Subject: Radio-controlled tracked machine with push blade and camera

Dear all,

We hire out machines to demolition and site-clearance firms. They often have to push rubble, mud or snow out of places where nobody should stand. We need a battery-powered, radio-controlled tracked robot chassis with a push blade in front and a pan-tilt camera, so that the driver can work by the picture from 150 m away. We expect to take 50 a year.

It must push with 2,400 N and carry 100 kg of tools on top. With that load it must climb a 25-degree bank, and hold there with the power off. We want at least 2.5 km/h and a turn on the spot. The blade must clear a path wider than the tracks, reach the ground, and lift at least 150 mm clear of it. With the blade up, rubble 100 mm high has to pass under the middle of the body.

It goes through gates 1.25 m wide and onto a trailer bed 1.6 m long, under a cover 750 mm high. The trailer can take 400 kg. The machine gets hosed down afterwards, so make it IP55.

Our chargers are for 51.2 V lithium iron phosphate packs. Plan on 3 kW at full drive power, and give us 45 minutes of that from a charge.

Anyone standing beside the machine must be able to stop it by hand. If it dies, we must be able to free it and tow it out. Rubble eats tracks, so our fitters must be able to change one with hand tools.

A small steel fabrication shop will build it. There is no money for moulds or dies at this number, and the shop can't machine a whole hull after welding. We are looking for a middle-priced machine: sound, but no dearer than the work needs.

Regards,
Hire fleet manager

# The design

## Push and hill set the drives

The push is 2,400 N. At the 400 kg limit plus 100 kg of tools, the bank asks 500 × 9.81 × sin 25° = 2,070 N before rolling resistance. Each track must therefore pull about 1.3 kN.

Grip matters as much as torque. At a working mass of 300 kg, the push needs friction of 2,400 / (300 × 9.81) = 0.82. At 250 kg it would need 0.98, so a light hull gains nothing here.

## Where sprocket, blade and bearings go

| Choice | Taken | Alternative, and why it loses |
|---|---|---|
| Drive sprocket | Front, axis 240 mm up | At ground level its axis is 138 mm up. The reducer reaches 72 mm below that, to 66 mm, and hangs under the belly |
| Sprocket support | Own bearings outside the wall | On the reducer's output, 3.3 kN acts 147 mm out: 485 N m of bending that its torque rating doesn't cover |
| Blade lift | Near-parallel linkage in an open well in the nose | Single arms on the same pivots turn the blade some 37° between ground and full lift |
| Wheel axles | Rigid | Springs add pieces at every wheel for a 3 km/h machine. The axles must then bear shocks |
| Hull | Welded steel, shut | Aluminium saves mass that the push needs. Vents let the hose in |

## From motor to track

A 1.2 kW, 4 N m brushless motor lies along each side wall and drives a 40:1 reducer. At 92% efficiency the sprocket gets 4 × 40 × 0.92 = 147 N m, against the reducer's 180 N m. The track's cords run at a radius of 112 mm, so each side pulls 1.31 kN, or 2.63 kN together. Sixteen teeth at 44 mm pitch and 75 rpm give 3.2 km/h.

An 8 N m spring-applied brake on each motor holds 8 × 40 / 0.112 = 2.9 kN a side.

I take 1 kN of preload in each run of track. With the drive's pull, the sprocket sees 3.3 kN. It acts 57.5 mm outside the outer 6206 bearing, which makes 190 N m, or 72 MPa in the 30 mm shaft. That bearing carries 3.3 × 117.5 / 60 = 6.5 kN, against a static rating of about 11 kN.

The shop can't machine the hull, so one turned housing passes through the wall. It holds both bearings and the reducer on faces cut in one chucking, so the welded wall needn't line them up with each other.

## Running gear for rubble

The track is a bought endless rubber one, 230 mm wide, with steel bars and cords. Four road wheels and the idler stand on the ground each side. With the tools on a 300 kg machine, ten wheels share 400 kg, 392 N each, but on rigid axles one stone can put half the weight on one wheel. That is 1.96 kN. The idler's axle bears more: two runs of track at 1 + 1.31 kN pull it with 4.6 kN. The axle leaves its steel bar 100 mm from there. Its M24 thread, 20.3 mm at the root, sees about 560 MPa if the collar's seat gives no help, which is why the axles are 42CrMo4. The drives' peak, double torque, would make that about 880, so the tightening that keeps the collar seated must be worked out, with fatigue, or the thread made thicker. All 14 wheels share one axle, hub and bearing set.

The idler's axle sits in a steel bar inside a slotted tube. An M12 screw draws it back, and two more clamp it. It moves 14 mm tighter or 75 mm slacker; the slack lets the track's guide horns pass the wheels.

## Blade and linkage

The blade is 1,130 mm wide, rolled from 5 mm plate, with a bolted wear strip. Two push arms and two top links carry the edge from 208 mm above ground to 16 mm below. On the ground the arms slope about 30°, so the push bears on the actuator. The rod moves about 0.67 mm for each millimetre that the edge is pushed back, so it takes 2.4 / 0.67 = 3.6 kN. When the tracks slip at friction 0.8 with the edge at its lowest, I estimate 5.6 kN at 400 kg, and 6.1 at 437, the estimated mass with tools. That is too much, so the drives' torque must be limited while the blade is down, or a stronger actuator fitted. The self-locking actuator is rated 6 kN and takes 100 / 5 = 20 s for its stroke.

The arms are only 150 mm apart. The full push at one end of the blade can put up to about 2.4 × 1.2 × (0.5 + 545 / 150) = 12 kN into one arm. Its 16 mm pin then bends at about 130 MPa.

## Heat in a shut hull

The drives lose about 650 W at full power, an estimate. Two square metres of skin at 10 W/m²K shed 20 W per kelvin, so the hull settles about 33 K above the air. The battery's limit must still be compared with that for a hot day. The motor driver is bolted to the well's 12 mm wall and cuts out on motor temperature.

## Pieces without moulds or dies

| Pieces | Material | Process, and what it asks |
|---|---|---|
| Hull sheets, covers | S235, 3, 4 and 12 mm | Laser, bend, weld; open edges broken |
| Beams, guides, posts, cross members | S235 tube | Sawn, then drilled or slotted |
| Wheels, rollers, idlers | PA6 | Turned from rod, so all are round; idler windows milled |
| Wheel hubs, caps, camera pedestal | Aluminium 6061-T6 | Turned |
| Stub axles, drive shafts | 42CrMo4 | Turned; shaft seats ground, with run-outs for the wheel |
| Shaft housings, sprocket hubs | C45 | Turned from billets |
| Sprockets, wear strip | Wear steel, 450 HB | Laser; holes drilled |
| Blade | S235, 5 mm | Laser, rolled |
| Arms, links, lugs, ribs, lashing and towing eyes | S235, 15, 12 and 8 mm | Laser; the linkage's pivot holes finished in line or in a jig |
| Electrical plate | Aluminium 5052-H32, 6 mm | Laser, tapped; left bare to spread heat |
| Gaskets | Foam, card | Laser-cut flat |

Motors, reducers, brakes, actuator, camera, video bridge and battery are bought.

## Power, stop and leads

A 51.2 V, 50 Ah pack lies low in the middle. It holds 2,560 Wh, which is 51 minutes at 3 kW. The 3 kW draws 59 A through a 100 A fuse.

A mushroom switch on the rear slope breaks the battery line. Its second contact cuts the contactor and brake coils, so the brakes close whatever the controller does.

Leads run through clips on the side walls. Service loops let both covers lift off before they are unplugged. One gland in the deck passes the camera and bridge leads; one in the nose passes the actuator's.

## Building it and getting back in

1. Weld and coat hull, track frames and blade.
2. Fit axles and wheels, then bolt on the track frames.
3. Bolt on the shaft housings, lower the drives in, and slide in shafts and sprockets.
4. Fit electrics and battery.
5. Lay on the tracks with the idlers run in, then tension them.
6. Pin in the linkage, actuator and blade. Close the covers.

For a new track, the clamp screws are slackened, the tension screw and its cap come off, and the idler is pushed in. To free a dead machine, the deck comes off and two screws release each brake.

## Check against the brief

| Target | Verdict |
|---|---|
| Push 2,400 N | Missed on wet ground; on dry, to be tested. The drives leave 230 N for rolling; empty, it needs friction of 0.82, which wet ground won't give. Ballast in place of tools, up to 400 kg in all, cuts that to 2,400 / 3,924 = 0.61 but adds rolling drag. The drives can spare only 230 / 3,924 = 5.9% of the weight for it, so the drag must be measured with the ballast on. Would less push do on mud and snow? |
| 100 kg on top | To be tested, spread over the rear 400 mm of deck. Loose tools would slide off on the bank, so four lashing eyes stand on the deck above its stringers. The slope and a jolt of 1 g ask 0.41 + 0.98 = 1.4 kN. One eye that takes it all sideways, 20 mm up, bends at 60 MPa |
| Climb 25° loaded | Pull met if rolling takes less than 2.63 − 2.07 = 0.56 kN, 13% of the load on the bank; drag and grip to be tested |
| Hold, power off | Brakes met, 5.7 against 2.07 kN; grip to be tested |
| 2.5 km/h | Met, 3.2 |
| Turn on the spot | To be tested. At 400 kg and friction 0.8 it needs 0.8 × 3,924 × 840 / 4 / 770 = 0.86 kN a side |
| Blade wider than tracks; ground; 150 mm lift | Met: 1,130 against 1,000 mm; 16 mm below ground to 208 above |
| 100 mm rubble under the middle | Met, 118 mm under the two towing eyes and 130 mm elsewhere. The track frames hang to 85 mm close beside the tracks |
| Gate, trailer, cover | Met: 1,130 wide, at most 1,390 long, 648 high |
| 400 kg | Met at the 300 kg working figure. A piece-by-piece estimate gives 337; to be weighed |
| IP55; 150 m radio and picture | To be tested |
| 51.2 V; 3 kW; 45 minutes | Voltage met; 51 minutes on nominal capacity, so 45 is met down to 88% of it, and the maker must say what cold and age leave; power to be tested |
| Stop by hand | Missed. There is one switch, at the rear left; from the right side it is a 660 mm reach over a moving track. Each side needs a stop button at the track's outer edge, wired into the coils' circuit, on a bracket that lets the track come off. Still to be worked out are how high that bracket must stand for stones riding on the track to pass under it, and a guarded, sealed way for its lead into the hull |
| Free a dead machine and tow it | Brakes met, but the deck must come off first. Towing not fully shown. The smooth hull gives a line no hold, so a 12 mm eye is welded under each end of the belly. Dragged up the bank with its tracks locked, at friction 0.8, the loaded machine pulls with 500 × 9.81 × (0.42 + 0.8 × 0.91) = 5.6 kN. A line that rises 20° at the rear then bends the eye at about 72 MPa, against 235 for S235; the welds and the 4 mm belly sheet above it are still to be worked out. The front line runs under the raised blade and may rise 10°. On a slope, a line from uphill must hold it before the brakes are released. Before the tow, a lowered blade must be lifted, with 24 V from outside at the actuator's plug on the nose |
| Track change with hand tools | Provided for; to be tested |
| No moulds or dies, no hull machining | Met |
| Middle price | Not costed; parts and shop work must be priced for 50 a year |

Three hazards must be settled before release. The blade has no float or trip, so a kerb struck at full speed can overload it: it needs a trip, or a speed limit when down. The idlers have no recoil spring, so the pull of a stone caught in the track must be worked out, or a spring added. The rigid axles pass every shock to the hull, whose welds must be checked for it.

The model that follows doesn't yet have the side stop buttons or the ballast. The stop buttons must be in it before I can release the machine for building. The ballast can wait for the grip test and your answer on mud and snow.

design.py (build123d, millimetres) builds the pieces and their assembly, and ends with product, the parts list, where each made piece names the folder of its shop programs. Part 1 of 4:

FILE: design.py
"""Radio-controlled tracked chassis with a push blade and a pan-tilt camera. x to the right, y forward, z up."""
import math
from functools import cache

from build123d import *


UP = (Align.CENTER, Align.CENTER, Align.MIN)
DOWN = (Align.CENTER, Align.CENTER, Align.MAX)
SIDES = (1, -1)  # right, left
CLEAR = {3: 3.4, 4: 4.5, 5: 5.5, 6: 6.6, 8: 9, 10: 11, 12: 13.5}  # ISO 273 clearance holes
PITCH = {3: 0.5, 4: 0.7, 5: 0.8, 6: 1, 8: 1.25, 10: 1.5, 12: 1.75, 16: 2, 24: 3}  # ISO 261 coarse threads

# Hull and covers
HULL_W, DECK_L, DECK_Z, BELLY_Z = 510, 940, 430, 130
SLOPE, SLOPE_L = 37, 270
COVER_T, COVER_BEND_R, COVER_SEAM = 3, 3, 3
WALL, WALL_BEND_R = 4, 5
NOSE_Y, NOSE_RISE = 780, 35
RAIL, WINDOW_R, WINDOW_MARGIN = 26, 12, 19
GASKET_T, GASKET_GAP, GASKET_EDGE = 2.5, 1.5, 12  # foam, squeezed down to the rivet nuts' heads
SCREW_X, DECK_SCREW_EDGE = 240, 20
SLOPE_ROWS, TAIL_ROWS = (16, 249), (16, 114)  # screw rows, down from each crease
RIVET_NUT, RIVET_END, RIVET_SINK = {6: (9, 13, 22), 8: (11, 16, 27)}, 2.5, 12  # hole, head, length as set; closed end; countersunk head
CROSS, CROSS_T, CROSS_R, END_NUT_T = 40, 3, 6, 20
DOUBLER_Y, DOUBLER_T, DOUBLER_NOTCH = 784, 12, (905, 395)
WELL_W, WELL_Y, WELL_Z, WELL_TOP, WELL_R, WELL_WALL_T = 212, 712, 392, 401, 3, 12  # open well in the nose that takes the blade's linkage
EDGE_BREAK = 0.5  # on the open cut edges of plates that are too large to tumble
FIT_UP = 0.6  # play of cut pieces that are welded into each other
DECK_RIB, DECK_RIB_T, DECK_RIB_L, DECK_RIB_YS, STRINGER_X, STRINGER_L = 25, 3, 378, (240, 700), 190, 840
LASH_H, LASH_R, LASH_FOOT, LASH_HOLE, LASH_T, LASH_YS = 20, 16, 22, 18, 8, (75, 395)  # lashing eyes, above the stringers
TOW_REACH, TOW_R, TOW_LAP, TOW_FOOT, TOW_HOLE, TOW_T = 34, 24, 120, 35, 20, 12  # towing eyes; reach and lap count from the tail, or from the well's back
INNER_W = HULL_W - 2 * WALL
SKIN = COVER_T + GASKET_GAP
GASKET_AT = -COVER_T - (GASKET_GAP + GASKET_T) / 2  # drawn free, evenly into cover and frame
FRAME_Z, FLOOR_Z = DECK_Z - SKIN, BELLY_Z + WALL
TAIL_Y = -SLOPE_L * math.cos(math.radians(SLOPE))
TAIL_Z = DECK_Z - SLOPE_L * math.sin(math.radians(SLOPE))
CROSS_Z, CROSS_TOP = FLOOR_Z + CROSS / 2, FLOOR_Z + CROSS

# Track: endless rubber, 230 wide, 64 links of 44
TRACK_X, TRACK_W, LINKS, LINK_PITCH = 385, 230, 64, 44
BELT_T, TREAD_T = 20, 40
CORD = 14  # steel cords, above the inner face
SLOT_W, BAR_L = 30, 20  # the windows, and the steel bars between them
LUG_IN, LUG_KNEE, LUG_TOP_IN, LUG_TOP_OUT = 19, 40, 30, 104
LUG_TOP_L, LUG_DRAFT, LUG_SLANT, LUG_ROOT = 27, 27, 20, 7
RIBS, RIB_GAP, RIB_H = 6, 2.5, 2.5
HORN_X, HORN_W, HORN_L, HORN_H = 24.5, 17, 20, 22
ARCH_R = 500
TRACK_PHASE = 0.25  # links from the idler's top to the first window

# Wheels
ROAD_D, ROLLER_D, IDLER_D, WHEEL_W = 150, 110, 190, 170
ROAD_Y0, ROAD_STEP, ROAD_COUNT = 90, 195, 4
ROLLER_YS, ROLLER_Z, IDLER_Y = (25, 535), 300, -165
RIM, RIM_EDGE, RIM_STEP, DISH, DISH_DRAFT = 8, 2, 3, 20, 3
WAIST_W, WAIST_D, IDLER_WAIST_D = 72, 62, 86
SPOKES, SPOKE_W, SPOKE_IN_R, SPOKE_OUT_R, SPOKE_CORNER = 5, 16, 48, 77, 9
CAP_D, CAP_PCD, CAP_SCREWS, CAP_EDGE = 80, 66, 3, 1.5
CAP_BORE, CAP_POCKET, CAP_THREAD = 40, 10, 18
WHEEL_BEARING, SEAT_D, JOURNAL_D = (25, 47, 12), 46.97, 24.98  # 6005 in 47 P7, sliding on the axle
WHEEL_SEAL = (30, 47, 7)  # DIN 3760
HUB_TUBE_D, HUB_TUBE_BORE, NYLON_PRESS, KNURL_L, KNURL = 54, 42, 0.08, 40, 0.4  # the hub's knurl bites into the nylon
CAP_RING, CAP_GROOVE_D, CAP_GROOVE_W, CAP_GROOVE_AT = (43, 2), 43.8, 2.7, -3  # O-ring, ISO 3601
LIP_D, LIP_T, CAP_SPIGOT, CAP_PLAY = 48, 3, 6, 0.2
AXLE_M, AXLE_THREAD_L, AXLE_RELIEF_D, AXLE_RELIEF_L = 24, 38, 20, 6
COLLAR_D, COLLAR_L, COLLAR_AF, FLAT_L, SHOULDER_D, AXLE_TIP = 38, 19, 32, 14, WHEEL_SEAL[0], 4
AXLE_GROOVE_D, AXLE_GROOVE_W, AXLE_CLIP_T = 23.9, 1.3, 1.2  # DIN 471
SPACER_D, SPACER_BORE = 32, 26
ROAD_Z, IDLER_Z = TREAD_T + ROAD_D / 2, TREAD_T + IDLER_D / 2
ROAD_YS = [ROAD_Y0 + k * ROAD_STEP for k in range(ROAD_COUNT)]
WEB = WHEEL_W / 2 - DISH  # the dish's floor, from the track's middle
HUB_IN = LIP_T - WEB
SEAT_IN, SEAT_OUT = HUB_IN + WHEEL_SEAL[2] + 1, WEB - CAP_SPIGOT
SPACER_L = SEAT_OUT - SEAT_IN - 2 * WHEEL_BEARING[2]

# Track frame and tensioner
BEAM_H, BEAM_W, BEAM_T, BEAM_R, BEAM_Y0, BEAM_Y1, GUIDE_Y0 = 100, 40, 4.5, 9, 60, 725, -210
POST_W, POST_T, POST_R, POST_TOP = 60, 4, 8, 330
BOSS_D, BOSS_L, BOSS_HEAD_D, BOSS_HEAD = 36, 38, 44, 3
SLEEVE_D, SLEEVE_HEAD_D, BEAM_FIT = 22, 28, 0.2
SLIDE_H, SLIDE_W, SLIDE_L, SLIDE_END, SLACKEN, AXLE_SLOT_W = 80, 25, 173, 28, 75, 46  # slackened, the track's horns clear the wheels
CLAMP_M, CLAMP_L, CLAMP_YS, CLAMP_DROP, WASHER_T = 12, 30, (0, 125), 27, 2.5  # screws that clamp the slide, from the idler's axis
DRAW_M, DRAW_L, DRAW_RISE, DRAW_THREAD = 12, 50, 26, 40  # tension screw
GUIDE_CAP_W, GUIDE_CAP_T, GUIDE_CAP_SPIGOT, GUIDE_CAP_PLAY = 36, 9, 3, 2  # narrower than the guide, so that the rear cover passes between the two caps
BEAM_X, BEAM_TOP = (HULL_W + BEAM_W) / 2, IDLER_Z + BEAM_H / 2
BOSS_X = HULL_W / 2 + BEAM_W + BOSS_HEAD
BOLT_YS = [y + ROAD_STEP / 2 for y in ROAD_YS[:-1]]
SLIDE_X = HULL_W / 2 + BEAM_T + SLIDE_W / 2
TIGHTEN = IDLER_Y - SLIDE_END - GUIDE_Y0 - GUIDE_CAP_SPIGOT
DRAW_Y = GUIDE_Y0 - GUIDE_CAP_T - WASHER_T
IDLER_SPACER_T = BOSS_X - SLIDE_X - SLIDE_W / 2
AXLE_SEAT = BOSS_X - TRACK_X

# Final drive; lengths along the shaft count from the housing's flange face
SPROCKET_Y, SPROCKET_Z = 862, 240
TEETH, SPROCKET_R, SPROCKET_T, TOOTH_H, TOOTH_ROOT, TOOTH_TIP = 16, 98, 20, 17, 14, 7
SPROCKET_PCD, SPROCKET_BOLTS, SPROCKET_HOLE_D, SPROCKET_HOLE_PCD = 100, 6, 24, 136
PILOT_D, PILOT_L, FACE_D, FACE_PCD, FACE_BOLTS = 80, 3, 112, 95, 8  # side face of a size 63 reducer
PAPER_T = 0.5
HOUSING_D, HOUSING_L, FLANGE_D, FLANGE_T, FLANGE_PCD = 78, 94, 150, 12, 132
SPIGOT_PROUD, SPIGOT_PLAY, REGISTER_D, REGISTER_L = 1, 1, 80.03, 4  # the reducer sits on the housing alone, in 80 H8
DRIVE_BEARING, DRIVE_SEAT_D, DRIVE_JOURNAL_D, DRIVE_SEAT_IN, DRIVE_SEAT_OUT = (30, 62, 16), 62.02, 30.01, 4, 80  # 6206 C3, sliding in 62 H7 and tight on 30 k5
RELIEF_D, RELIEF_RAMP = 63, 2  # between the two seats
BORE_GROOVE_D, BORE_GROOVE_W, BORE_CLIP_T, SHAFT_SEAL = 65, 2.15, 2, (45, 62, 8)  # DIN 472 and DIN 3760
SHAFT_D, SHAFT_MID_D, HOLLOW_PLAY, SHAFT_PLAY, SHAFT_THREAD = 25, 37, 0.04, 0.02, 26
KEY_W, KEY_H, KEY_SUNK, KEY_HUB, LONG_KEY, HUB_KEY = 8, 7, 4, 3.3, 80, 50  # DIN 6885
SPROCKET_BORE, HUB_NOSE_D, HUB_D, HUB_T, HUB_SPIGOT_D, HUB_SPIGOT_L = 60, SHAFT_SEAL[0], 122, 12, 59.9, 18
END_WASHER_D, END_WASHER_T, LOCK_WASHER_T, BONDED_T = 44, 8, 2.5, 1
UNDERCUT_W, UNDERCUT = 2, 0.3  # run-out for the grinding wheel
HOUSING_X, SPIGOT_L = HULL_W / 2 + PAPER_T, PAPER_T + WALL + DOUBLER_T + SPIGOT_PROUD
BORE_GROOVES = (DRIVE_SEAT_IN - BORE_GROOVE_W, DRIVE_SEAT_OUT)
HUB_FACE = TRACK_X - SPROCKET_T / 2 - HOUSING_X
HUB_END = HUB_FACE + HUB_SPIGOT_L
SHAFT_END = HUB_END - 1

# Reducer, motor, brake and encoder
RATIO, EFFICIENCY, MOTOR_NM, MOTOR_RPM = 40, 0.92, 4, 3000  # hypoid and helical stage
INPUT_Z, CASE_W, CASE_R, CASE_TOP, INPUT_Y, HOLLOW_L, HOLLOW_D = 63, 103, 72, 102, 95, 112, 40
PINION_R, PINION_NECK_R, PINION_NECK_L, GEAR_R, GEAR_W, INPUT_FLANGE_T = 16, 13.5, 16, 46.5, 30, 14
MOTOR_SQ, MOTOR_L, MOTOR_FLANGE_T, MOTOR_PILOT_D, MOTOR_PCD = 110, 170, 12, 95, 130
MOTOR_SHAFT_D, MOTOR_SHAFT_L, ROTOR_D, TAIL_SHAFT_D, ENCODER_SHAFT_D = 19, 40, 56, 14, 8
BRAKE_D, BRAKE_L, BRAKE_PCD, BRAKE_DISC, BRAKE_PLATE, BRAKE_GAP, BRAKE_HUB_D, BRAKE_HUB_L = 103, 42.8, 90, 7, 6, 0.2, 30, 20
RELEASE_PCD, RELEASE_M = 68, 5  # the brake's release screws
ENCODER_D, ENCODER_L, ENCODER_PCD = 42, 22, 52
ENCODER_HUB_D, ENCODER_HUB_L, SET_AT, SET_M, SET_L, SET_FLAT = 14, 35, 31, 3, 4, 0.5  # the hub slides on, and its set screw bears on a flat of the shaft
MOTOR_BOX_Z, MOTOR_BOX = 135, (40, 16, 44)
REDUCER_X = HOUSING_X - SPIGOT_L - CASE_W / 2
SHAFT_START = REDUCER_X - CASE_W / 2 - HOUSING_X
LONG_KEY_AT, HUB_KEY_AT = REDUCER_X - HOUSING_X, (DRIVE_SEAT_OUT + SHAFT_END) / 2

# Blade
BLADE_W, BLADE_T, BLADE_Y, BLADE_Z, BLADE_LEG, BLADE_LEAN, BLADE_R, BLADE_CORNER = 1130, 5, 1007, 260, 150, 19, 290, 15
STRIP_L, STRIP_W, STRIP_T, STRIP_OUT, STRIP_SCREWS, STRIP_STEP, STRIP_SINK = 1090, 60, 8, 12, 7, 170, 18
STRIP_LAND, STRIP_BEVEL = 2, 35  # the bevel is on the back, and trails clear of the ground
SPINE_W, SPINE_H, SPINE_T, SPINE_R, SPINE_L, SPINE_RISE = 40, 20, 3, 6, 900, 34  # tube on the blade's back, above the strip's screws
RIB_HEEL, BLADE_RIB_TOP, LIFT_RIB_TOP = 5, (1033, 365), (1017, 225)

# Parallel linkage: it carries the edge from 208 above the ground to 16 below, and the strip cuts at 75 degrees; pins as (y, z)
ARM_PINS, LINK_PINS = ((740, 165), (1000, 140)), ((740, 290), (1000, 290))  # on the hull, on the blade
ARM_X, ARM_T, ARM_R, ARM_WAIST_R, ARM_HOLE, ARM_PLAY = 75, 15, 20, 36, 40, 1
TORQUE_TUBE_D, TORQUE_TUBE_T = 60, 5
PIVOT_D, BUSH_D, BUSH_PRESS, PIVOT_LUG_T, PIVOT_LUG_FOOT = 16, 18, 0.05, 8, 25
LIFT_PINS, LIFT_X, LIFT_PIN_D, EYE_R, EYE_T, EYE_FOOT = ((730, 358), (1000, 190)), 20, 10, 14, 8, 20
LIFT_CLOSED, LIFT_STROKE, ROD_D, LIFT_TUBE_D, LIFT_SLOT = 270, 100, 25, 38, 8.5
LIFT_MOTOR_X, LIFT_MOTOR_D, LIFT_MOTOR_L, LIFT_NECK, LIFT_GEAR = -46, 46, 92, 22, (98, 52, 45)
LIFT_PLUG_AT, LIFT_PLUG_D, LIFT_PLUG_L = (42, 955, 436), 18, 30
LIFT_CLIP_AT = (-10, 890)  # holds its lead under the roof
PIVOT_PIN, LIFT_PIN, PIN_PLAY = (45, 25, 4.5, 4, 6), (32, 18, 4, 3.2, 4.5), 0.2  # ISO 2341: length, head, its height, cross hole, end
PIVOT_WASHER, LIFT_WASHER = (17, 30, 3), (10, 16, 0.5)  # ISO 7089 and DIN 988
ARM_L, LINK_L = math.dist(*ARM_PINS), math.dist(*LINK_PINS)
LIFT_OUT = math.dist(*LIFT_PINS) - LIFT_CLOSED
FORK = ARM_T / 2 + ARM_PLAY + PIVOT_LUG_T

# Camera and video bridge
CAMERA_Y, PEDESTAL_D, PEDESTAL_RIM, RISER_D, PEDESTAL_H = 785, 156, 5, 126, 16
PEDESTAL_BORE, CAMERA_PCD = 50, 76
CAMERA_D, CAMERA_FOOT_D, CAMERA_RING, CAMERA_BASE_H = 122, 110, 28, 44
HEAD_R, HEAD_Z, HEAD_W, YOKE_GAP_Z, HEAD_SCREW_X = 57, 145, 66, 78, 26
SIDE_COVER_X, SIDE_COVER_Z, SIDE_COVER_SEAM, SUNK_SCREW_D = 38, 80, 0.8, 5
CAMERA_PLUG_Z, CAMERA_PLUG_TURN, CAMERA_SOCKET_END, CAMERA_PLUG_END = 24, -20, 67, 118
PLUG_M, PLUG_THREAD_L = 12, 8  # M12 x 1 connector, IEC 61076-2-101
LENS_D, LENS_Y, TRUNNION_D, TURRET_D = 44, 49, 24, 60
RADIO_Y, RADIO_W, RADIO_L, RADIO_H, RADIO_CROWN, RADIO_NOSE = 488, 84, 172, 51, 7, 12
STRAP_W, STRAP_T, STRAP_RISE, STRAP_TAB, STRAP_SADDLE, STRAP_BEND_R = 25, 0.8, 8, 17, 17, 2
STRAP_EDGE_R = 0.3  # the strip is sold with rounded edges
RIDGE_X, RIDGE_Z, SADDLE_SLOT_Z, STRAP_PRESS = 9, 13, 17, 0.3  # the strap is kinked over a ridge in the bridge's saddle, and presses on it
MAST_SEAT_R, MAST_SEAT_H, LAMPS, LAMP_STEP, LAMP_AT = 15, 4, 5, 7, (36, 8, 29)
BRIDGE_PAD = (32, 140, 2.5)  # double-sided adhesive foam under the saddle
DECK_GLAND_AT, DECK_GLAND = (45, 630), (32, 36, 24, ((-4, 4), (4, 5)))  # thread, across flats, height, place and size of each cable
FRONT_GLAND_AT, FRONT_GLAND = (128, 375), (16, 20, 21, ((0, 7),))
AERIAL_ATS, AERIAL_HOLE, GLAND_PLAY = ((-35, 890), (-110, 890)), 7, 0.5  # upright on the deck, ahead of the camera

# Fittings on the slope
SEAL_T, SEAL_GAP = 1, 0.8  # rubber under each fitting, free and squeezed
PANEL_ROW, STOP_X, GAUGE_X, SOCKET_X = 104, -164, -49, 158
KNOB_D, KNOB_TOP, STEM_D, STOP_SCREW_X = 55, 48, 12, 20
STOP_HOLE, STOP_BODY, STOP_TRAVEL = 20, (60, 56, 70), 8
STOP_FACE = COVER_T + SEAL_GAP
GAUGE_W, GAUGE_H, GAUGE_HOLE = 54, 25, (48, 20)
SOCKET_SQ, SOCKET_SCREWS, SOCKET_LID_D, SOCKET_HOLE = 64, 50, 56, 42
SOCKET_H, LID_T, LID_HINGE_Y, KNUCKLE_W, EAR_W = 10, 6, 31, 18, 4
LID_PIN_D, LID_PLAY, LID_OPEN = 3, 0.2, 90

# Battery and electrical plate
BATTERY, TRAY_W, TRAY_T, TRAY_LIP = (360, 270, 190), 430, 2, 25
PAD_L, PAD_T, PAD_GAP = 340, 5, 3.5  # foam, squeezed by the straps
TIE_W, TIE_X, BATTERY_POLES = 30, 200, (-70, 70, 140)  # plus, minus, charge port
PLATE_W, PLATE_Y0, PLATE_Y1, PLATE_T, PLATE_SCREW_X = 420, 445, 695, 6, 110
FUSE_AT, FUSE = (-65, 470), (100, 36, 26)
AUX_FUSE_AT, CHARGE_FUSE_AT, LIFT_FUSE_AT, AUX_FUSE = (-5, 520), (-80, 520), (75, 535), (64, 22, 20)
DIODE_AT, DIODE = (165, 530), (70, 30, 20)
CONTACTOR_AT, CONTACTOR_D, CONTACTOR_H, CONTACTOR_SCREW_X = (70, 480), 56, 62, 36
DRIVER_Z, DRIVER, DRIVER_SCREWS, DRIVER_THREAD = 320, (190, 130, 50), (178, 90), 7.5  # on the well's wall, which cools it
LIFT_DRIVER_AT, LIFT_DRIVER = (92, 622), (68, 56, 24)
CONVERTER_ATS, CONVERTER = ((165, 478), (-165, 478)), (84, 58, 26)
RECEIVER_AT, RECEIVER = (-72, 845), (45, 28, 16)  # under the deck
BOARD_AT, BOARD, BOARD_SCREWS, STANDOFF_H = (-22, 598), (150, 96, 1.6), (140, 86), 10
BOARD_PLUGS = {"supply": (56, 38), "actuator": (36, 38), "receiver": (-18, 38), "brake right": (55, -38), "contactor": (37, -38),
               "driver": (15, -38), "charger": (-18, -38), "stop": (-35, -38), "brake left": (-55, -38)}
STUD_H, POLE_D, POLE_H, CONTACTOR_STUD_Y, STOP_STUD_X = 8, 22, 18, 13, 17  # terminals of the bought units
FUSE_STUDS, AUX_STUDS, CONVERTER_STUDS = [(24, 0, 12), (-24, 0, 12)], [(11, 0, 10), (-11, 0, 10)], [(0, -18, 24), (0, 18, 24)]  # in, out
DRIVER_STUDS = {"plus": (20, -40, 18), "minus": (-20, -40, 18), "motor right": (60, 46, 40), "motor left": (-60, 46, 40),
                "sensor right": (60, 5, 40), "sensor left": (-60, 5, 40), "command": (0, 5, 30), "precharge": (55, -40, 14)}
LIFT_DRIVER_STUDS = {"supply": (8, -18, 20), "command": (-13, -18, 12), "motor": (8, 12, 20)}
FOOT_T, FOOT_EDGE = 4, 6  # mounting feet of the bought units
CLIP_X, CLIP_YS, CLIP_ZS, CLIP_BORE, CLIP_FOOT = 240, (200, 380), (220, 260, 300), 9.5, 25
CROSS_YS = [*BOLT_YS, WELL_Y - WELL_WALL_T - CROSS / 2]
BATTERY_Y, BATTERY_Z = (BOLT_YS[0] + BOLT_YS[1]) / 2, CROSS_TOP + TRAY_T + PAD_GAP
PLATE_Z, CLIP_STAND = CROSS_TOP + PLATE_T, INNER_W / 2 - CLIP_X


def polar(radius, degrees):
    return Vector(radius * math.cos(math.radians(degrees)), radius * math.sin(math.radians(degrees)))


def heading(way):
    return math.degrees(math.atan2(way.Y, way.X))


def ring(pcd, count, start=0):
    """Points on a bolt circle."""
    return [tuple(polar(pcd / 2, start + 360 * k / count))[:2] for k in range(count)]


def grid(width, length, at=(0, 0)):
    """The corners of a rectangle; two points if it has no length."""
    return [(at[0] + i * width / 2, at[1] + j * length / 2) for j in (SIDES if length else (0,)) for i in SIDES]


def beside(points, distance):
    """The line that runs at a distance to the left of a line through points."""
    points = [Vector(p) for p in points]
    lefts = [Vector(0, 0, 1).cross(b - a).normalized() for a, b in zip(points, points[1:])]
    pairs = zip([lefts[0], *lefts], [*lefts, lefts[-1]])
    return [p + (a + b) * (distance / (1 + a.dot(b))) for p, (a, b) in zip(points, pairs)]


def corner(sketch, point):
    return sketch.vertices().sort_by_distance(tuple(Vector(point)))[0]


def bent(points, thickness, radius):
    """Section of a bent sheet: one face runs through points, the metal lies to its left."""
    near, far = [Vector(p) for p in points], beside(points, thickness)
    with BuildSketch() as section:
        Polygon(*near, *reversed(far), align=None)
        for k in range(1, len(near) - 1):
            turns_left = (near[k] - near[k - 1]).cross(near[k + 1] - near[k]).Z > 0
            inside, outside = (far[k], near[k]) if turns_left else (near[k], far[k])
            fillet(corner(section, inside), radius)
            fillet(corner(section, outside), radius + thickness)
    return section.sketch


def turned(points):
    """Half section (radius, height) of a round piece."""
    with BuildSketch(Plane.XZ) as section:
        Polygon(*points, align=None)
    return section.sketch


def circles(part, diameter, *heights):
    """The round edges of a diameter at these heights."""
    edges = part.edges().filter_by(GeomType.CIRCLE)
    return [e for e in edges if abs(2 * e.radius - diameter) < 0.005 and any(abs(e.arc_center.Z - z) < 0.005 for z in heights)]


def rim(faces):
    """The edges round faces that adjoin each other."""
    edges = [edge for face in faces for edge in face.outer_wire().edges()]
    return [edge for edge in edges if sum(edge.is_same(other) for other in edges) == 1]


def facing(part, way):
    """The faces that look within 60 degrees of a way."""
    return [face for face in part.faces() if face.normal_at().get_angle(Vector(way)) < 60]


# Faces of the hull: origin on the crease, or on the floor for the front and the well's back, y toward the front or the top, z outward
DECK = Plane.XY.offset(DECK_Z)
PANEL = Plane((0, 0, DECK_Z), x_dir=(1, 0, 0), z_dir=(0, *tuple(polar(1, 90 + SLOPE))[:2]))
TAIL = Plane((0, TAIL_Y, TAIL_Z), x_dir=(1, 0, 0), z_dir=(0, -1, 0))
FRONT = Plane((0, DECK_L, 0), x_dir=(-1, 0, 0), z_dir=(0, 1, 0))
WELL_BACK = Plane((0, WELL_Y - WELL_WALL_T, 0), x_dir=(1, 0, 0), z_dir=(0, -1, 0))
DECK_SCREWS = [(x, y) for y in (DECK_SCREW_EDGE, DECK_L - DECK_SCREW_EDGE) for x in (-SCREW_X, 0, SCREW_X)]
STRAP_SCREWS = grid(2 * SCREW_X, 0, (0, DECK_L / 2))
PANEL_SCREWS = [(x, -row) for row in SLOPE_ROWS for x in (-SCREW_X, SCREW_X)] + [(0, -SLOPE_ROWS[0])]
TAIL_SCREWS = [(x, -row) for row in TAIL_ROWS for x in (-SCREW_X, SCREW_X)] + [(0, -TAIL_ROWS[1])]
OPENINGS = {  # face, screws, their thread, first and last row
    "deck": (DECK, DECK_SCREWS + STRAP_SCREWS, 8, (DECK_SCREW_EDGE, DECK_L - DECK_SCREW_EDGE)),
    "panel": (PANEL, PANEL_SCREWS, 6, (-SLOPE_ROWS[1], -SLOPE_ROWS[0])),
    "tail": (TAIL, TAIL_SCREWS, 6, (-TAIL_ROWS[1], -TAIL_ROWS[0]))}

# Lines that the bent sheets follow: (y, z), but (x, z) for the battery's ties and the bridge's strap
SKIN_LINE = [(DECK_L - WALL, DECK_Z), (0, DECK_Z), (TAIL_Y, TAIL_Z), (TAIL_Y, FLOOR_Z)]
FRAME_LINE = beside(SKIN_LINE, SKIN)
PAN_LINE = [(TAIL_Y + SKIN, BELLY_Z), (NOSE_Y, BELLY_Z), (DECK_L, BELLY_Z + NOSE_RISE), (DECK_L, FRAME_Z)]
ROOF_LINE = [(WELL_Y, WELL_Z), (DECK_L, WELL_Z), (DECK_L, FRAME_Z)]
REAR_LINE = [Vector(0, DECK_Z) - polar(COVER_SEAM, SLOPE), (TAIL_Y, TAIL_Z), (TAIL_Y, BELLY_Z + COVER_SEAM)]  # ends clear of the towing eye
BLADE_LINE = [Vector(BLADE_Y, BLADE_Z) + polar(BLADE_LEG, 90 - BLADE_LEAN), Vector(BLADE_Y, BLADE_Z), Vector(BLADE_Y, BLADE_Z) + polar(BLADE_LEG, BLADE_LEAN - 90)]
TRAY_HALF = BATTERY[1] / 2 + 2 * TRAY_T + 1
TRAY_LINE = [(-TRAY_HALF, TRAY_LIP), (-TRAY_HALF, 0), (TRAY_HALF, 0), (TRAY_HALF, TRAY_LIP)]
TIE_HALF = [(TRAY_W / 2, 0), (BATTERY[0] / 2 + TRAY_T, 0), (BATTERY[0] / 2 + TRAY_T, PAD_GAP + BATTERY[2])]
TIE_LINE = [(-u, v) for u, v in TIE_HALF] + TIE_HALF[::-1]
STRAP_HALF = [(HULL_W / 2, 0), (SCREW_X - STRAP_TAB, 0), (STRAP_SADDLE, STRAP_RISE), (RIDGE_X, RIDGE_Z)]
STRAP_LINE = [(-u, v) for u, v in STRAP_HALF] + STRAP_HALF[::-1]
# The blade's front face at the wear strip's screws; y runs up the blade
STRIP_AT = beside(BLADE_LINE, BLADE_T)[2] + polar(STRIP_W / 2 - STRIP_OUT, 90 + BLADE_LEAN)
STRIP = Plane((0, STRIP_AT.X, STRIP_AT.Y), x_dir=(-1, 0, 0), z_dir=(0, *tuple(polar(1, BLADE_LEAN))[:2]))
SPINE_AT = Location(STRIP) * Pos(0, SPINE_RISE, -BLADE_T - SPINE_H / 2)
STRIP_HOLES = [((k - (STRIP_SCREWS - 1) / 2) * STRIP_STEP, 0) for k in range(STRIP_SCREWS)]
FACE_HOLES, FLANGE_HOLES = (ring(pcd, FACE_BOLTS, 180 / FACE_BOLTS) for pcd in (FACE_PCD, FLANGE_PCD))
CLAMP_HOLES = [(y, -CLAMP_DROP) for y in CLAMP_YS]
CAP_HOLES = ring(CAP_PCD, CAP_SCREWS, 105)
CAMERA_HOLES = ring(CAMERA_PCD, 4, 45)
STOP_HOLES = grid(2 * STOP_SCREW_X, 0, (STOP_X, -PANEL_ROW))
SOCKET_HOLES = grid(SOCKET_SCREWS, SOCKET_SCREWS, (SOCKET_X, -PANEL_ROW))
PLATE_HOLES = [(x, y) for y in CROSS_YS[2:] for x in (-PLATE_SCREW_X, PLATE_SCREW_X)]
FOOTED_UNITS = [(FUSE_AT, FUSE), (DIODE_AT, DIODE), (LIFT_DRIVER_AT, LIFT_DRIVER), *[(at, CONVERTER) for at in CONVERTER_ATS],
                *[(at, AUX_FUSE) for at in (AUX_FUSE_AT, CHARGE_FUSE_AT, LIFT_FUSE_AT)]]
UNIT_HOLES = [*grid(2 * CONTACTOR_SCREW_X, 0, CONTACTOR_AT), *[p for at, size in FOOTED_UNITS for p in grid(size[0] - 2 * FOOT_EDGE, 0, at)]]
DRIVER_HOLES = grid(*DRIVER_SCREWS, (0, DRIVER_Z))
BOARD_HOLES = [(i * BOARD_SCREWS[0] / 2, side * BOARD_SCREWS[1] / 2) for side in SIDES for i in (-1, 0, 1)]
STANDOFF_HOLES = [(BOARD_AT[0] + x, BOARD_AT[1] + y) for x, y in BOARD_HOLES]
TIE_HOLES = [(x, y - BATTERY_Y) for y in CROSS_YS[:2] for x in (-TIE_X, TIE_X)]


# ---- Hull ----

def window(face):
    first, last = OPENINGS[face][3]
    with BuildSketch() as sketch:
        with Locations((0, (first + last) / 2)):
            RectangleRounded(INNER_W - 2 * RAIL, last - first - 2 * WINDOW_MARGIN, WINDOW_R)
    return sketch.sketch


def make_belly_pan():
    with BuildPart() as pan:
        extrude(Plane.YZ * bent(PAN_LINE, WALL, WALL_BEND_R), INNER_W / 2, both=True)
        with BuildSketch(Plane.XY.offset(BELLY_Z)):  # the well's mouth runs from the belly up the nose
            with Locations((0, DECK_L)):
                RectangleRounded(WELL_W, 2 * (DECK_L - WELL_Y), WELL_R)
        extrude(amount=FRAME_Z - BELLY_Z, mode=Mode.SUBTRACT)
        outside = [face for face in facing(pan, (0, 1, -1)) if max(abs(v.X) for v in face.vertices()) > WELL_W]
        chamfer([e for e in rim(outside) if abs(e.center().X) < INNER_W / 2 - 1], EDGE_BREAK)  # all but the seams with the side walls
        with BuildSketch(FRONT):
            with Locations((-FRONT_GLAND_AT[0], FRONT_GLAND_AT[1])):
                Circle((FRONT_GLAND[0] + GLAND_PLAY) / 2)
        extrude(amount=-WALL, mode=Mode.SUBTRACT)
    return pan.part


def make_top_frame():
    with BuildPart() as frame:
        extrude(Plane.YZ * bent(FRAME_LINE, WALL, WALL_BEND_R), INNER_W / 2, both=True)
        for face, (plane, screws, thread, _) in OPENINGS.items():
            with BuildSketch(plane.offset(-SKIN)):
                add(window(face))
                with Locations(*screws):
                    Circle(RIVET_NUT[thread][0] / 2)
            extrude(amount=-WALL, mode=Mode.SUBTRACT)
    return frame.part


def housing_holes(bolt=CLEAR[8]):
    """The way through for the shaft housing's spigot, and the holes for its flange."""
    with BuildSketch() as holes:
        Circle((FACE_D + SPIGOT_PLAY) / 2)
        with Locations(*FLANGE_HOLES):
            Circle(bolt / 2)
    return holes.sketch


def make_side_wall():
    with BuildPart() as wall:
        with BuildSketch() as outline:
            Polygon(*PAN_LINE, *FRAME_LINE[1:3], align=None)
            fillet([corner(outline, p) for p in (*PAN_LINE[1:3], *FRAME_LINE[1:3])], WALL_BEND_R + WALL)
            with Locations((SPROCKET_Y, SPROCKET_Z)):
                add(housing_holes(), mode=Mode.SUBTRACT)
            with Locations(*[(y, CROSS_Z) for y in BOLT_YS]):
                Circle(CLEAR[12] / 2, mode=Mode.SUBTRACT)
        extrude(amount=WALL)
    return wall.part


def make_wall_doubler():
    """Fills the nose from pan to top frame; the notch clears a rivet nut."""
    _, knee, chin, brow = beside(PAN_LINE, WALL)
    (notch_y, notch_z), top = DOUBLER_NOTCH, FRAME_Z - WALL
    heel = knee + (chin - knee) * ((DOUBLER_Y - knee.X) / (chin.X - knee.X))
    with BuildPart() as doubler:
        with BuildSketch() as outline:
            Polygon(heel, chin, (brow.X, notch_z), DOUBLER_NOTCH, (notch_y, top), (DOUBLER_Y, top), align=None)
            fillet([corner(outline, p) for p in (chin, DOUBLER_NOTCH)], 2 * WALL_BEND_R)
            with Locations((SPROCKET_Y, SPROCKET_Z)):
                add(housing_holes(8), mode=Mode.SUBTRACT)
        extrude(amount=DOUBLER_T)
    return doubler.part


def make_well_wall():
    """Closes the well at the back, and takes the blade's thrust; the driver's holes are blind."""
    with BuildPart() as wall:
        with BuildSketch():
            with Locations((0, FLOOR_Z)):
                Rectangle(WELL_W + 2 * WALL, WELL_TOP - FLOOR_Z, align=(Align.CENTER, Align.MIN))
        extrude(amount=WELL_WALL_T)
        with Locations(*[(x, y, WELL_WALL_T) for x, y in DRIVER_HOLES]):
            Hole(4 / 2, DRIVER_THREAD)
    return wall.part


def make_well_cheek():
    _, knee, chin, brow = beside(PAN_LINE, WALL)
    with BuildPart() as cheek:
        with BuildSketch() as outline:
            Polygon((WELL_Y, FLOOR_Z), knee, chin, (brow.X, WELL_TOP), (WELL_Y, WELL_TOP), align=None)
            fillet([corner(outline, p) for p in (knee, chin)], WALL_BEND_R)
        extrude(amount=WALL)
    return cheek.part


def make_well_roof():
    """Lies between the cheeks; its lip closes the nose above the well."""
    with BuildPart() as roof:
        extrude(Plane.YZ * bent(ROOF_LINE, WALL, WALL_BEND_R), WELL_W / 2, both=True)
    return roof.part


def tube_section(width, height, wall, radius):
    with BuildSketch() as section:
        RectangleRounded(width, height, radius)
        RectangleRounded(width - 2 * wall, height - 2 * wall, radius - wall, mode=Mode.SUBTRACT)
    return section.sketch


def cross_member(screw_x):
    with BuildPart() as tube:
        extrude(Plane.YZ * tube_section(CROSS, CROSS, CROSS_T, CROSS_R), INNER_W / 2, both=True)
        with Locations(*[(side * screw_x, 0, CROSS / 2) for side in SIDES]):
            CounterSinkHole(RIVET_NUT[6][0] / 2, RIVET_SINK / 2, CROSS_T, counter_sink_angle=90)
    return tube.part


def make_rear_cross_member():
    return cross_member(TIE_X)


def make_front_cross_member():
    return cross_member(PLATE_SCREW_X)


def make_end_nut():
    with BuildPart() as nut:
        with BuildSketch():
            with Locations((FIT_UP / 2, 0)):  # lies against one wall of the tube
                RectangleRounded(CROSS - 2 * CROSS_T - FIT_UP, CROSS - 2 * CROSS_T - FIT_UP, CROSS_R - CROSS_T + 1)
            Circle(12 / 2, mode=Mode.SUBTRACT)
        extrude(amount=END_NUT_T)
    return nut.part


def eye_plate(eyes, radius, foot, hole, thickness):
    """A lug with one round eye or two: their tangents run to the ends of its foot, which is listed anticlockwise."""
    eyes, ends = [Vector(p) for p in eyes], [Vector(p) for p in foot]
    touch = [eye + polar(radius, heading(end - eye) + way * math.degrees(math.acos(radius / (end - eye).length)))
             for eye, end, way in ((eyes[0], ends[0], -1), (eyes[-1], ends[-1], 1))]
    with BuildPart() as lug:
        with BuildSketch():
            with BuildLine():
                edge = Polyline(touch[0], *ends, touch[1])
                if len(eyes) > 1:
                    back = beside(eyes, radius)
                    TangentArc(touch[1], back[1], tangent=edge % 1)
                    edge = Line(back[1], back[0])
                TangentArc(edge @ 1, touch[0], tangent=edge % 1)
            make_face()
            with Locations(*eyes):
                Circle(hole / 2, mode=Mode.SUBTRACT)
        extrude(amount=thickness, dir=(0, 0, 1))
    return lug.part


def make_pivot_lug():
    upper, lower = LINK_PINS[0], ARM_PINS[0]
    return eye_plate([upper, lower], ARM_R, [(WELL_Y, upper[1] + PIVOT_LUG_FOOT), (WELL_Y, lower[1] - PIVOT_LUG_FOOT)], PIVOT_D + PIN_PLAY, PIVOT_LUG_T)


def make_actuator_lug():
    return eye_plate(LIFT_PINS[:1], EYE_R, [(WELL_Y, LIFT_PINS[0][1] + side * EYE_FOOT) for side in SIDES], LIFT_PIN_D + PIN_PLAY, EYE_T)


def make_towing_eye():
    """Lies flat under the belly pan, and reaches out past its end."""
    return eye_plate([(TOW_REACH, 0)], TOW_R, [(-TOW_LAP, side * TOW_FOOT) for side in SIDES], TOW_HOLE, TOW_T)


def make_deck_cover():
    with BuildPart() as deck:
        with BuildSketch():
            with Locations((0, DECK_L / 2)):
                RectangleRounded(HULL_W, DECK_L, 2)
            with Locations(*DECK_SCREWS, *STRAP_SCREWS):
                Circle(CLEAR[8] / 2, mode=Mode.SUBTRACT)
            with Locations(*[(x, CAMERA_Y + y) for x, y in CAMERA_HOLES]):
                Circle(CLEAR[5] / 2, mode=Mode.SUBTRACT)
            with Locations(DECK_GLAND_AT):
                Circle((DECK_GLAND[0] + GLAND_PLAY) / 2, mode=Mode.SUBTRACT)
            with Locations(*AERIAL_ATS):
                Circle(AERIAL_HOLE / 2, mode=Mode.SUBTRACT)
        extrude(amount=COVER_T)
        chamfer(rim(facing(deck, DECK.z_dir)), EDGE_BREAK)
    return deck.part


def deck_angle(length):
    with BuildPart() as angle:
        with BuildSketch(Plane.YZ):
            Rectangle(DECK_RIB, DECK_RIB_T, align=Align.MIN)
            Rectangle(DECK_RIB_T, DECK_RIB, align=Align.MIN)
        extrude(amount=length / 2, both=True)
    return angle.part


def make_deck_rib():
    return deck_angle(DECK_RIB_L)


def make_deck_stringer():
    return deck_angle(STRINGER_L)


def make_lashing_eye():
    return eye_plate([(0, LASH_H)], LASH_R, [(-LASH_FOOT, 0), (LASH_FOOT, 0)], LASH_HOLE, LASH_T)


def make_rear_cover():
    with BuildPart() as cover:
        extrude(Plane.YZ * bent(REAR_LINE, COVER_T, COVER_BEND_R), HULL_W / 2, both=True)
        inner_foot = cover.edges().filter_by(Axis.X).group_by(Axis.Z)[0].sort_by(Axis.Y)[-1]
        chamfer([*rim(facing(cover, PANEL.z_dir + TAIL.z_dir)), inner_foot], EDGE_BREAK)
        with BuildSketch(PANEL):
            with Locations(*PANEL_SCREWS):
                Circle(CLEAR[6] / 2)
            with Locations((STOP_X, -PANEL_ROW)):
                Circle(STOP_HOLE / 2)
            with Locations(*STOP_HOLES):
                Circle(CLEAR[5] / 2)
            with Locations((GAUGE_X, -PANEL_ROW)):
                RectangleRounded(*GAUGE_HOLE, 1)
            with Locations((SOCKET_X, -PANEL_ROW)):
                Circle(SOCKET_HOLE / 2)
            with Locations(*SOCKET_HOLES):
                Circle(CLEAR[4] / 2)
        extrude(amount=-COVER_T, mode=Mode.SUBTRACT)
        with Locations(TAIL):
            with Locations(*TAIL_SCREWS):
                Hole(CLEAR[6] / 2, COVER_T)
    return cover.part


def gasket(face):
    _, screws, thread, (first, last) = OPENINGS[face]
    edge = GASKET_EDGE + (thread - 6) * 2
    with BuildPart() as seal:
        with BuildSketch():
            with Locations((0, (first + last) / 2)):
                RectangleRounded(HULL_W, last - first + 2 * edge, 2)
            add(window(face), mode=Mode.SUBTRACT)
            with Locations(*screws):
                Circle(RIVET_NUT[thread][1] / 2 + 0.5, mode=Mode.SUBTRACT)
        extrude(amount=GASKET_T)
    return seal.part


def make_deck_gasket():
    return gasket("deck")


def make_panel_gasket():
    return gasket("panel")


def make_tail_gasket():
    return gasket("tail")


# ---- Track frame ----

AXLE_SLOT_END = IDLER_Y + SLACKEN - (AXLE_SLOT_W - BOSS_HEAD_D) / 2
SLIDE_TAIL = Plane((-SLIDE_END, DRAW_RISE, 0), z_dir=(-1, 0, 0))
CLAMP_SLOTS = [(IDLER_Y + y - TIGHTEN, IDLER_Y + y + SLACKEN) for y in CLAMP_YS]


def make_side_beam():
    with BuildPart() as beam:
        extrude(Plane.YZ.offset(BEAM_Y0) * tube_section(BEAM_H, BEAM_W, BEAM_T, BEAM_R), BEAM_Y1 - BEAM_Y0)
        with Locations(*[(y, ROAD_Z - IDLER_Z) for y in ROAD_YS]):
            Hole(BOSS_D / 2)
        with Locations(*[(y, CROSS_Z - IDLER_Z) for y in BOLT_YS]):
            Hole(SLEEVE_D / 2)
    return beam.part


def make_idler_guide():
    """The right beam's rear end, butt-welded on: its +z wall lies outboard, and has the tube's seam."""
    with BuildPart() as guide:
        extrude(Plane.YZ.offset(GUIDE_Y0) * tube_section(BEAM_H, BEAM_W, BEAM_T, BEAM_R), BEAM_Y0 - GUIDE_Y0)
        with BuildSketch():
            SlotCenterPoint((GUIDE_Y0, 0), (AXLE_SLOT_END, 0), AXLE_SLOT_W)
        extrude(amount=BEAM_W, mode=Mode.SUBTRACT)
        with BuildSketch():
            for start, end in CLAMP_SLOTS:
                SlotCenterPoint(((start + end) / 2, -CLAMP_DROP), (end, -CLAMP_DROP), CLEAR[CLAMP_M])
        extrude(amount=-BEAM_W, mode=Mode.SUBTRACT)
    return guide.part


def make_left_idler_guide():
    with BuildPart() as guide:
        add(mirror(make_idler_guide(), Plane.XY, mode=Mode.PRIVATE))
    return guide.part


def make_roller_post():
    with BuildPart() as post:
        extrude(Plane.YZ * tube_section(POST_W, BEAM_W, POST_T, POST_R), POST_TOP - BEAM_TOP)
        with Locations((ROLLER_Z - BEAM_TOP, 0)):
            Hole(BOSS_D / 2)
    return post.part


def headed_bush(diameter, length, head, bore):
    with BuildPart() as bush:
        Cylinder(head / 2, BOSS_HEAD, align=DOWN)
        Cylinder(diameter / 2, BOSS_HEAD + length, align=DOWN)
        Hole(bore / 2)
        chamfer(circles(bush, diameter, -BOSS_HEAD - length), 1)
        chamfer(circles(bush, head, 0), 0.5)
    return bush.part


def make_axle_boss():
    return headed_bush(BOSS_D - BEAM_FIT, BOSS_L, BOSS_HEAD_D, AXLE_M)


def make_bolt_sleeve():
    return headed_bush(SLEEVE_D - BEAM_FIT, BEAM_W, SLEEVE_HEAD_D, CLEAR[12])


def make_idler_slide():
    """Lies against the guide's inner wall, well clear of the rest of the raw bore."""
    with BuildPart() as slide:
        with BuildSketch(Plane.YZ.offset(-SLIDE_END)):
            Rectangle(SLIDE_H, SLIDE_W)
        extrude(amount=SLIDE_L)
        Hole(AXLE_M / 2)
        with Locations(*CLAMP_HOLES):
            Hole(CLAMP_M / 2)
        with Locations(SLIDE_TAIL):
            Hole(DRAW_M / 2, DRAW_THREAD)
    return slide.part


def guide_cap_spigot():
    inset = 2 * BEAM_T + GUIDE_CAP_PLAY
    with BuildSketch() as spigot:
        RectangleRounded(BEAM_H - inset, BEAM_W - inset, BEAM_R - BEAM_T)
    return spigot.sketch


def guide_cap_slot():
    with BuildSketch() as slot:
        with Locations((DRAW_RISE, 0)):
            SlotCenterToCenter(2 * (BEAM_X - SLIDE_X), CLEAR[DRAW_M], rotation=90)
    return slot.sketch


def make_guide_cap():
    """The tension screw pulls on it; its slot suits either side."""
    with BuildPart() as cap:
        with BuildSketch():
            RectangleRounded(BEAM_H, GUIDE_CAP_W, BEAM_R)
        extrude(amount=GUIDE_CAP_T)
        extrude(guide_cap_spigot(), GUIDE_CAP_T + GUIDE_CAP_SPIGOT)
        extrude(guide_cap_slot(), GUIDE_CAP_T + GUIDE_CAP_SPIGOT, mode=Mode.SUBTRACT)
    return cap.part


def plain_ring(bore, diameter, length, edge=0.0):
    with BuildPart() as part:
        Cylinder(diameter / 2, length, align=UP)
        Hole(bore / 2)
        if edge:
            chamfer(circles(part, diameter, 0, length), edge)
    return part.part


def make_idler_spacer():
    return plain_ring(AXLE_M + 1, BOSS_HEAD_D, IDLER_SPACER_T)


# ---- Wheels: z runs outward from the track's middle ----

def make_stub_axle():
    journal, tip = JOURNAL_D, SEAT_OUT + AXLE_TIP
    with BuildPart() as axle:
        with Locations((0, 0, AXLE_SEAT)):
            Cylinder(COLLAR_D / 2, COLLAR_L, align=UP)
            Cylinder(SHOULDER_D / 2, SEAT_IN - AXLE_SEAT, align=UP)
            Cylinder(journal / 2, tip - AXLE_SEAT, align=UP)
            Cylinder(AXLE_RELIEF_D / 2, AXLE_RELIEF_L, align=DOWN)
        with Locations((0, 0, AXLE_SEAT - AXLE_RELIEF_L)):
            Cylinder(AXLE_M / 2, AXLE_THREAD_L - AXLE_RELIEF_L, align=DOWN)
        chamfer(circles(axle, AXLE_M, AXLE_SEAT - AXLE_THREAD_L), 2)
        chamfer(circles(axle, journal, tip) + circles(axle, COLLAR_D, AXLE_SEAT + COLLAR_L), 1)
        chamfer(circles(axle, SHOULDER_D, SEAT_IN), 0.5)
        with Locations((0, 0, SEAT_OUT)):
            add(plain_ring(AXLE_GROOVE_D, journal + 1, AXLE_GROOVE_W), mode=Mode.SUBTRACT)
        with Locations(*[(0, side * (COLLAR_AF + 10) / 2, AXLE_SEAT + COLLAR_L - FLAT_L) for side in SIDES]):
            Box(COLLAR_D, 10, FLAT_L, align=UP, mode=Mode.SUBTRACT)  # spanner flats
    return axle.part


def tyre_line(diameter):
    """Tread and face of one half of a twin wheel, from the waist round to the dish's floor."""
    r, face, inner = diameter / 2, WHEEL_W / 2, diameter / 2 - RIM
    return [(r - RIM_EDGE, WAIST_W / 2), (r, WAIST_W / 2 + RIM_EDGE), (r, face - RIM_EDGE), (r - RIM_EDGE, face),
            (inner, face), (inner, face - RIM_STEP), (inner - RIM_STEP, face - RIM_STEP), (inner - RIM_STEP - DISH_DRAFT, WEB)]


def twin_wheel(diameter, waist):
    half = [(waist / 2, WAIST_W / 2), *tyre_line(diameter), (0, WEB)]
    with BuildPart() as wheel:
        revolve(turned([(r, -z) for r, z in reversed(half)] + half), Axis.Z)
        Hole(LIP_D / 2)
        with Locations((0, 0, HUB_IN)):
            Cylinder(HUB_TUBE_D / 2, WHEEL_W, align=UP, mode=Mode.SUBTRACT)
        chamfer(circles(wheel, HUB_TUBE_D, WEB), 0.5)
        with Locations(*[(x, y, WEB) for x, y in CAP_HOLES]):
            Hole(6 / 2, CAP_THREAD)
    return wheel.part


def make_road_wheel():
    return twin_wheel(ROAD_D, WAIST_D)


def make_carrier_roller():
    return twin_wheel(ROLLER_D, WAIST_D)


def idler_windows():
    with BuildSketch() as windows:
        Circle(SPOKE_OUT_R)
        Circle(SPOKE_IN_R, mode=Mode.SUBTRACT)
        with PolarLocations(SPOKE_OUT_R, SPOKES):
            Rectangle(2 * SPOKE_OUT_R, SPOKE_W, mode=Mode.SUBTRACT)
        fillet([v for v in windows.vertices() if abs(v.Y) > 1], SPOKE_CORNER)
    return windows.sketch


def make_idler():
    with BuildPart() as idler:
        add(twin_wheel(IDLER_D, IDLER_WAIST_D))
        extrude(idler_windows(), WHEEL_W / 2, both=True, mode=Mode.SUBTRACT)
    return idler.part


def make_wheel_hub():
    """Holds both bearings and the seal, and is shut in between the wheel's lip and the cap."""
    outside = HUB_TUBE_D + NYLON_PRESS
    with BuildPart() as hub:
        with Locations((0, 0, HUB_IN)):
            Cylinder(outside / 2, WEB - HUB_IN, align=UP)
            Cylinder(SEAT_D / 2, SEAT_IN + WHEEL_BEARING[2] - HUB_IN, align=UP, mode=Mode.SUBTRACT)
        with Locations((0, 0, SEAT_OUT - WHEEL_BEARING[2])):
            Cylinder(SEAT_D / 2, WHEEL_W, align=UP, mode=Mode.SUBTRACT)
        Hole(HUB_TUBE_BORE / 2)
        chamfer(circles(hub, SEAT_D, HUB_IN, WEB) + circles(hub, outside, HUB_IN), 0.8)
    return hub.part


def make_bearing_spacer():
    return plain_ring(SPACER_BORE, SPACER_D, SPACER_L)


def make_hub_cap():
    spigot, reach = WHEEL_BEARING[1] - CAP_PLAY, CAP_SPIGOT - CAP_PLAY
    with BuildPart() as cap:
        Cylinder(CAP_D / 2, DISH, align=UP)
        Cylinder(spigot / 2, reach, align=DOWN)
        chamfer(circles(cap, CAP_D, DISH), CAP_EDGE)
        chamfer(circles(cap, spigot, -reach), 0.5)
        with Locations((0, 0, CAP_GROOVE_AT - CAP_GROOVE_W / 2)):
            add(plain_ring(CAP_GROOVE_D, spigot + 1, CAP_GROOVE_W), mode=Mode.SUBTRACT)
        with Locations((0, 0, CAP_POCKET)):
            Cylinder(CAP_BORE / 2, CAP_POCKET + CAP_SPIGOT, align=DOWN, mode=Mode.SUBTRACT)
        with Locations(*CAP_HOLES):
            Hole(CLEAR[6] / 2)
    return cap.part

# ---- Track: x forward, y up, z across ----

@cache
def track_arcs():
    """The belt's inner face, forward along the ground and back over the rollers: centre, radius, first and last angle of each arc."""
    wheels = [((IDLER_Y, IDLER_Z), IDLER_D / 2, None), ((ROAD_YS[-1], ROAD_Z), ROAD_D / 2, None), ((SPROCKET_Y, SPROCKET_Z), SPROCKET_R, None),
              ((ROLLER_YS[1], ROLLER_Z), ROLLER_D / 2, None), ((ROLLER_YS[0], ROLLER_Z), ROLLER_D / 2, ARCH_R)]
    arcs, arrive = [], -90
    for (a, ra, arch), (b, rb, _) in zip(wheels, wheels[1:] + wheels[:1]):
        a, b = Vector(a), Vector(b)
        span, way = (b - a).length, heading(b - a)
        if arch:  # the stiff belt bows between the two wheels
            centre = a + polar(arch - ra, way + math.degrees(math.acos((span**2 + (arch - ra)**2 - (arch - rb)**2) / (2 * span * (arch - ra)))))
            leave, land = heading(a - centre), heading(b - centre)
            arcs += [(a, ra, arrive, leave), (centre, arch, leave, land)]
        else:
            leave = land = way - math.degrees(math.acos((ra - rb) / span))
            arcs.append((a, ra, arrive, leave))
        arrive = land
    arcs[0] = (*arcs[0][:2], arrive, arcs[0][3])
    return [(c, r, first, first + (last - first) % 360) for c, r, first, last in arcs]


@cache
def track_runs():
    """Arcs and straights of the cords: length, arc, and whether it is the straight that follows that arc."""
    arcs, runs = track_arcs(), []
    for arc, (c2, r2, first2, _) in zip(arcs, arcs[1:] + arcs[:1]):
        c, r, first, last = arc
        runs += [((r + CORD) * math.radians(last - first), arc, False), ((c2 + polar(r2, first2) - c - polar(r, last)).length, arc, True)]
    return runs


def on_track(link):
    """The place on the belt's inner face so many links round: x along the belt, y outward."""
    total = sum(run[0] for run in track_runs())
    left = link / LINKS * total % total
    for length, (centre, radius, first, last), straight in track_runs():
        if left <= length:
            angle = last if straight else first + (last - first) * left / length
            return Location(centre + polar(radius, angle) + polar(left if straight else 0, angle + 90), (0, 0, angle - 90))
        left -= length


def track_loop(height):
    arcs = track_arcs()
    with BuildSketch() as loop:
        with BuildLine():
            for (c, r, first, last), (c2, r2, first2, _) in zip(arcs, arcs[1:] + arcs[:1]):
                end = ThreePointArc(*[c + polar(r + height, angle) for angle in (first, (first + last) / 2, last)]) @ 1
                if (end - (start := c2 + polar(r2 + height, first2))).length > 0.01:
                    Line(end, start)
        make_face()
    return loop.sketch


def tread_lug():
    """A slanted, ribbed lug on the +z half of the belt."""
    top, edge = TREAD_T + 1, TRACK_W / 2 - 0.5
    half = [LUG_TOP_L / 2 + (top - h) * math.tan(math.radians(LUG_DRAFT)) for h in (LUG_ROOT, top)]
    trail = (edge - LUG_KNEE) * math.tan(math.radians(LUG_SLANT))
    rib = (LUG_TOP_OUT - LUG_TOP_IN + RIB_GAP) / RIBS
    with BuildPart() as lug:
        for across, along in ((LUG_IN, trail / 3), (LUG_KNEE, trail / 3), (edge, -trail * 2 / 3)):
            with BuildSketch(Plane.XY.offset(across)):
                Polygon((along - half[0], LUG_ROOT), (along + half[0], LUG_ROOT), (along + half[1], top), (along - half[1], top), align=None)
        loft(ruled=True)
        with BuildSketch(Plane.ZY):
            Polygon((LUG_IN, LUG_ROOT), (edge, LUG_ROOT), (edge, BELT_T + 1), (LUG_TOP_OUT, top), (LUG_TOP_IN, top), (LUG_IN, BELT_T + 1), align=None)
            with Locations(*[(LUG_TOP_IN + k * rib - RIB_GAP / 2, top) for k in range(1, RIBS)]):
                Rectangle(RIB_GAP, 2 * (RIB_H + 1), mode=Mode.SUBTRACT)
        extrude(amount=2 * LINK_PITCH, both=True, mode=Mode.INTERSECT)
    return lug.part


def guide_horn():
    with BuildPart() as horn:
        with BuildSketch(Plane.XZ.offset(-LUG_ROOT)):
            Rectangle(HORN_L, HORN_W)
        extrude(amount=HORN_H + LUG_ROOT, taper=9)
    return horn.part


def make_track():
    lug, horn = tread_lug(), guide_horn()
    lugs = (lug, mirror(lug, Plane.XY))
    bars = [on_track(k + TRACK_PHASE + 0.5) for k in range(LINKS)]
    with BuildPart() as track:
        extrude(track_loop(BELT_T) - track_loop(0), TRACK_W / 2, both=True)
        with BuildSketch():  # the bars keep their width where the belt bends
            add(track_loop(BELT_T + 1) - track_loop(-1))
            with Locations(*bars):
                Rectangle(BAR_L, 3 * BELT_T, mode=Mode.SUBTRACT)
        extrude(amount=SLOT_W / 2, both=True, mode=Mode.SUBTRACT)
        add([bar * lugs[k % 2] for k, bar in enumerate(bars)])
        extrude(track_loop(TREAD_T), TRACK_W, both=True, mode=Mode.INTERSECT)
        add([bar * Pos(0, 0, side * HORN_X) * horn for bar in bars for side in SIDES])
    return track.part


def tooth_angle():
    """Where a tooth of the sprocket stands in a window."""
    foremost = max((on_track(k + TRACK_PHASE).position for k in range(LINKS)), key=lambda p: p.X)
    return heading(foremost - Vector(SPROCKET_Y, SPROCKET_Z))


# ---- Final drive: z runs outward ----

def make_sprocket():
    tip = SPROCKET_R + TOOTH_H
    with BuildPart() as sprocket:
        with BuildSketch() as outline:
            Circle(SPROCKET_R)
            with PolarLocations(0, TEETH):
                Polygon((SPROCKET_R - 1, -TOOTH_ROOT / 2), (tip, -TOOTH_TIP / 2), (tip, TOOTH_TIP / 2), (SPROCKET_R - 1, TOOTH_ROOT / 2), align=None)
            fillet([v for v in outline.vertices() if math.hypot(v.X, v.Y) < SPROCKET_R + 1], 2)
            fillet([v for v in outline.vertices() if math.hypot(v.X, v.Y) > tip - 1], 3)
            Circle(SPROCKET_BORE / 2, mode=Mode.SUBTRACT)
            with Locations(*ring(SPROCKET_HOLE_PCD, SPROCKET_BOLTS, 180 / SPROCKET_BOLTS)):
                Circle(SPROCKET_HOLE_D / 2, mode=Mode.SUBTRACT)
        extrude(amount=SPROCKET_T)
        with Locations(*ring(SPROCKET_PCD, SPROCKET_BOLTS)):
            Hole(CLEAR[10] / 2)
    return sprocket.part


RELIEF_LINE = [(DRIVE_SEAT_D, DRIVE_SEAT_IN + DRIVE_BEARING[2] + 1), (RELIEF_D, DRIVE_SEAT_IN + DRIVE_BEARING[2] + 1 + RELIEF_RAMP),
               (RELIEF_D, DRIVE_SEAT_OUT - DRIVE_BEARING[2] - 1 - RELIEF_RAMP), (DRIVE_SEAT_D, DRIVE_SEAT_OUT - DRIVE_BEARING[2] - 1)]
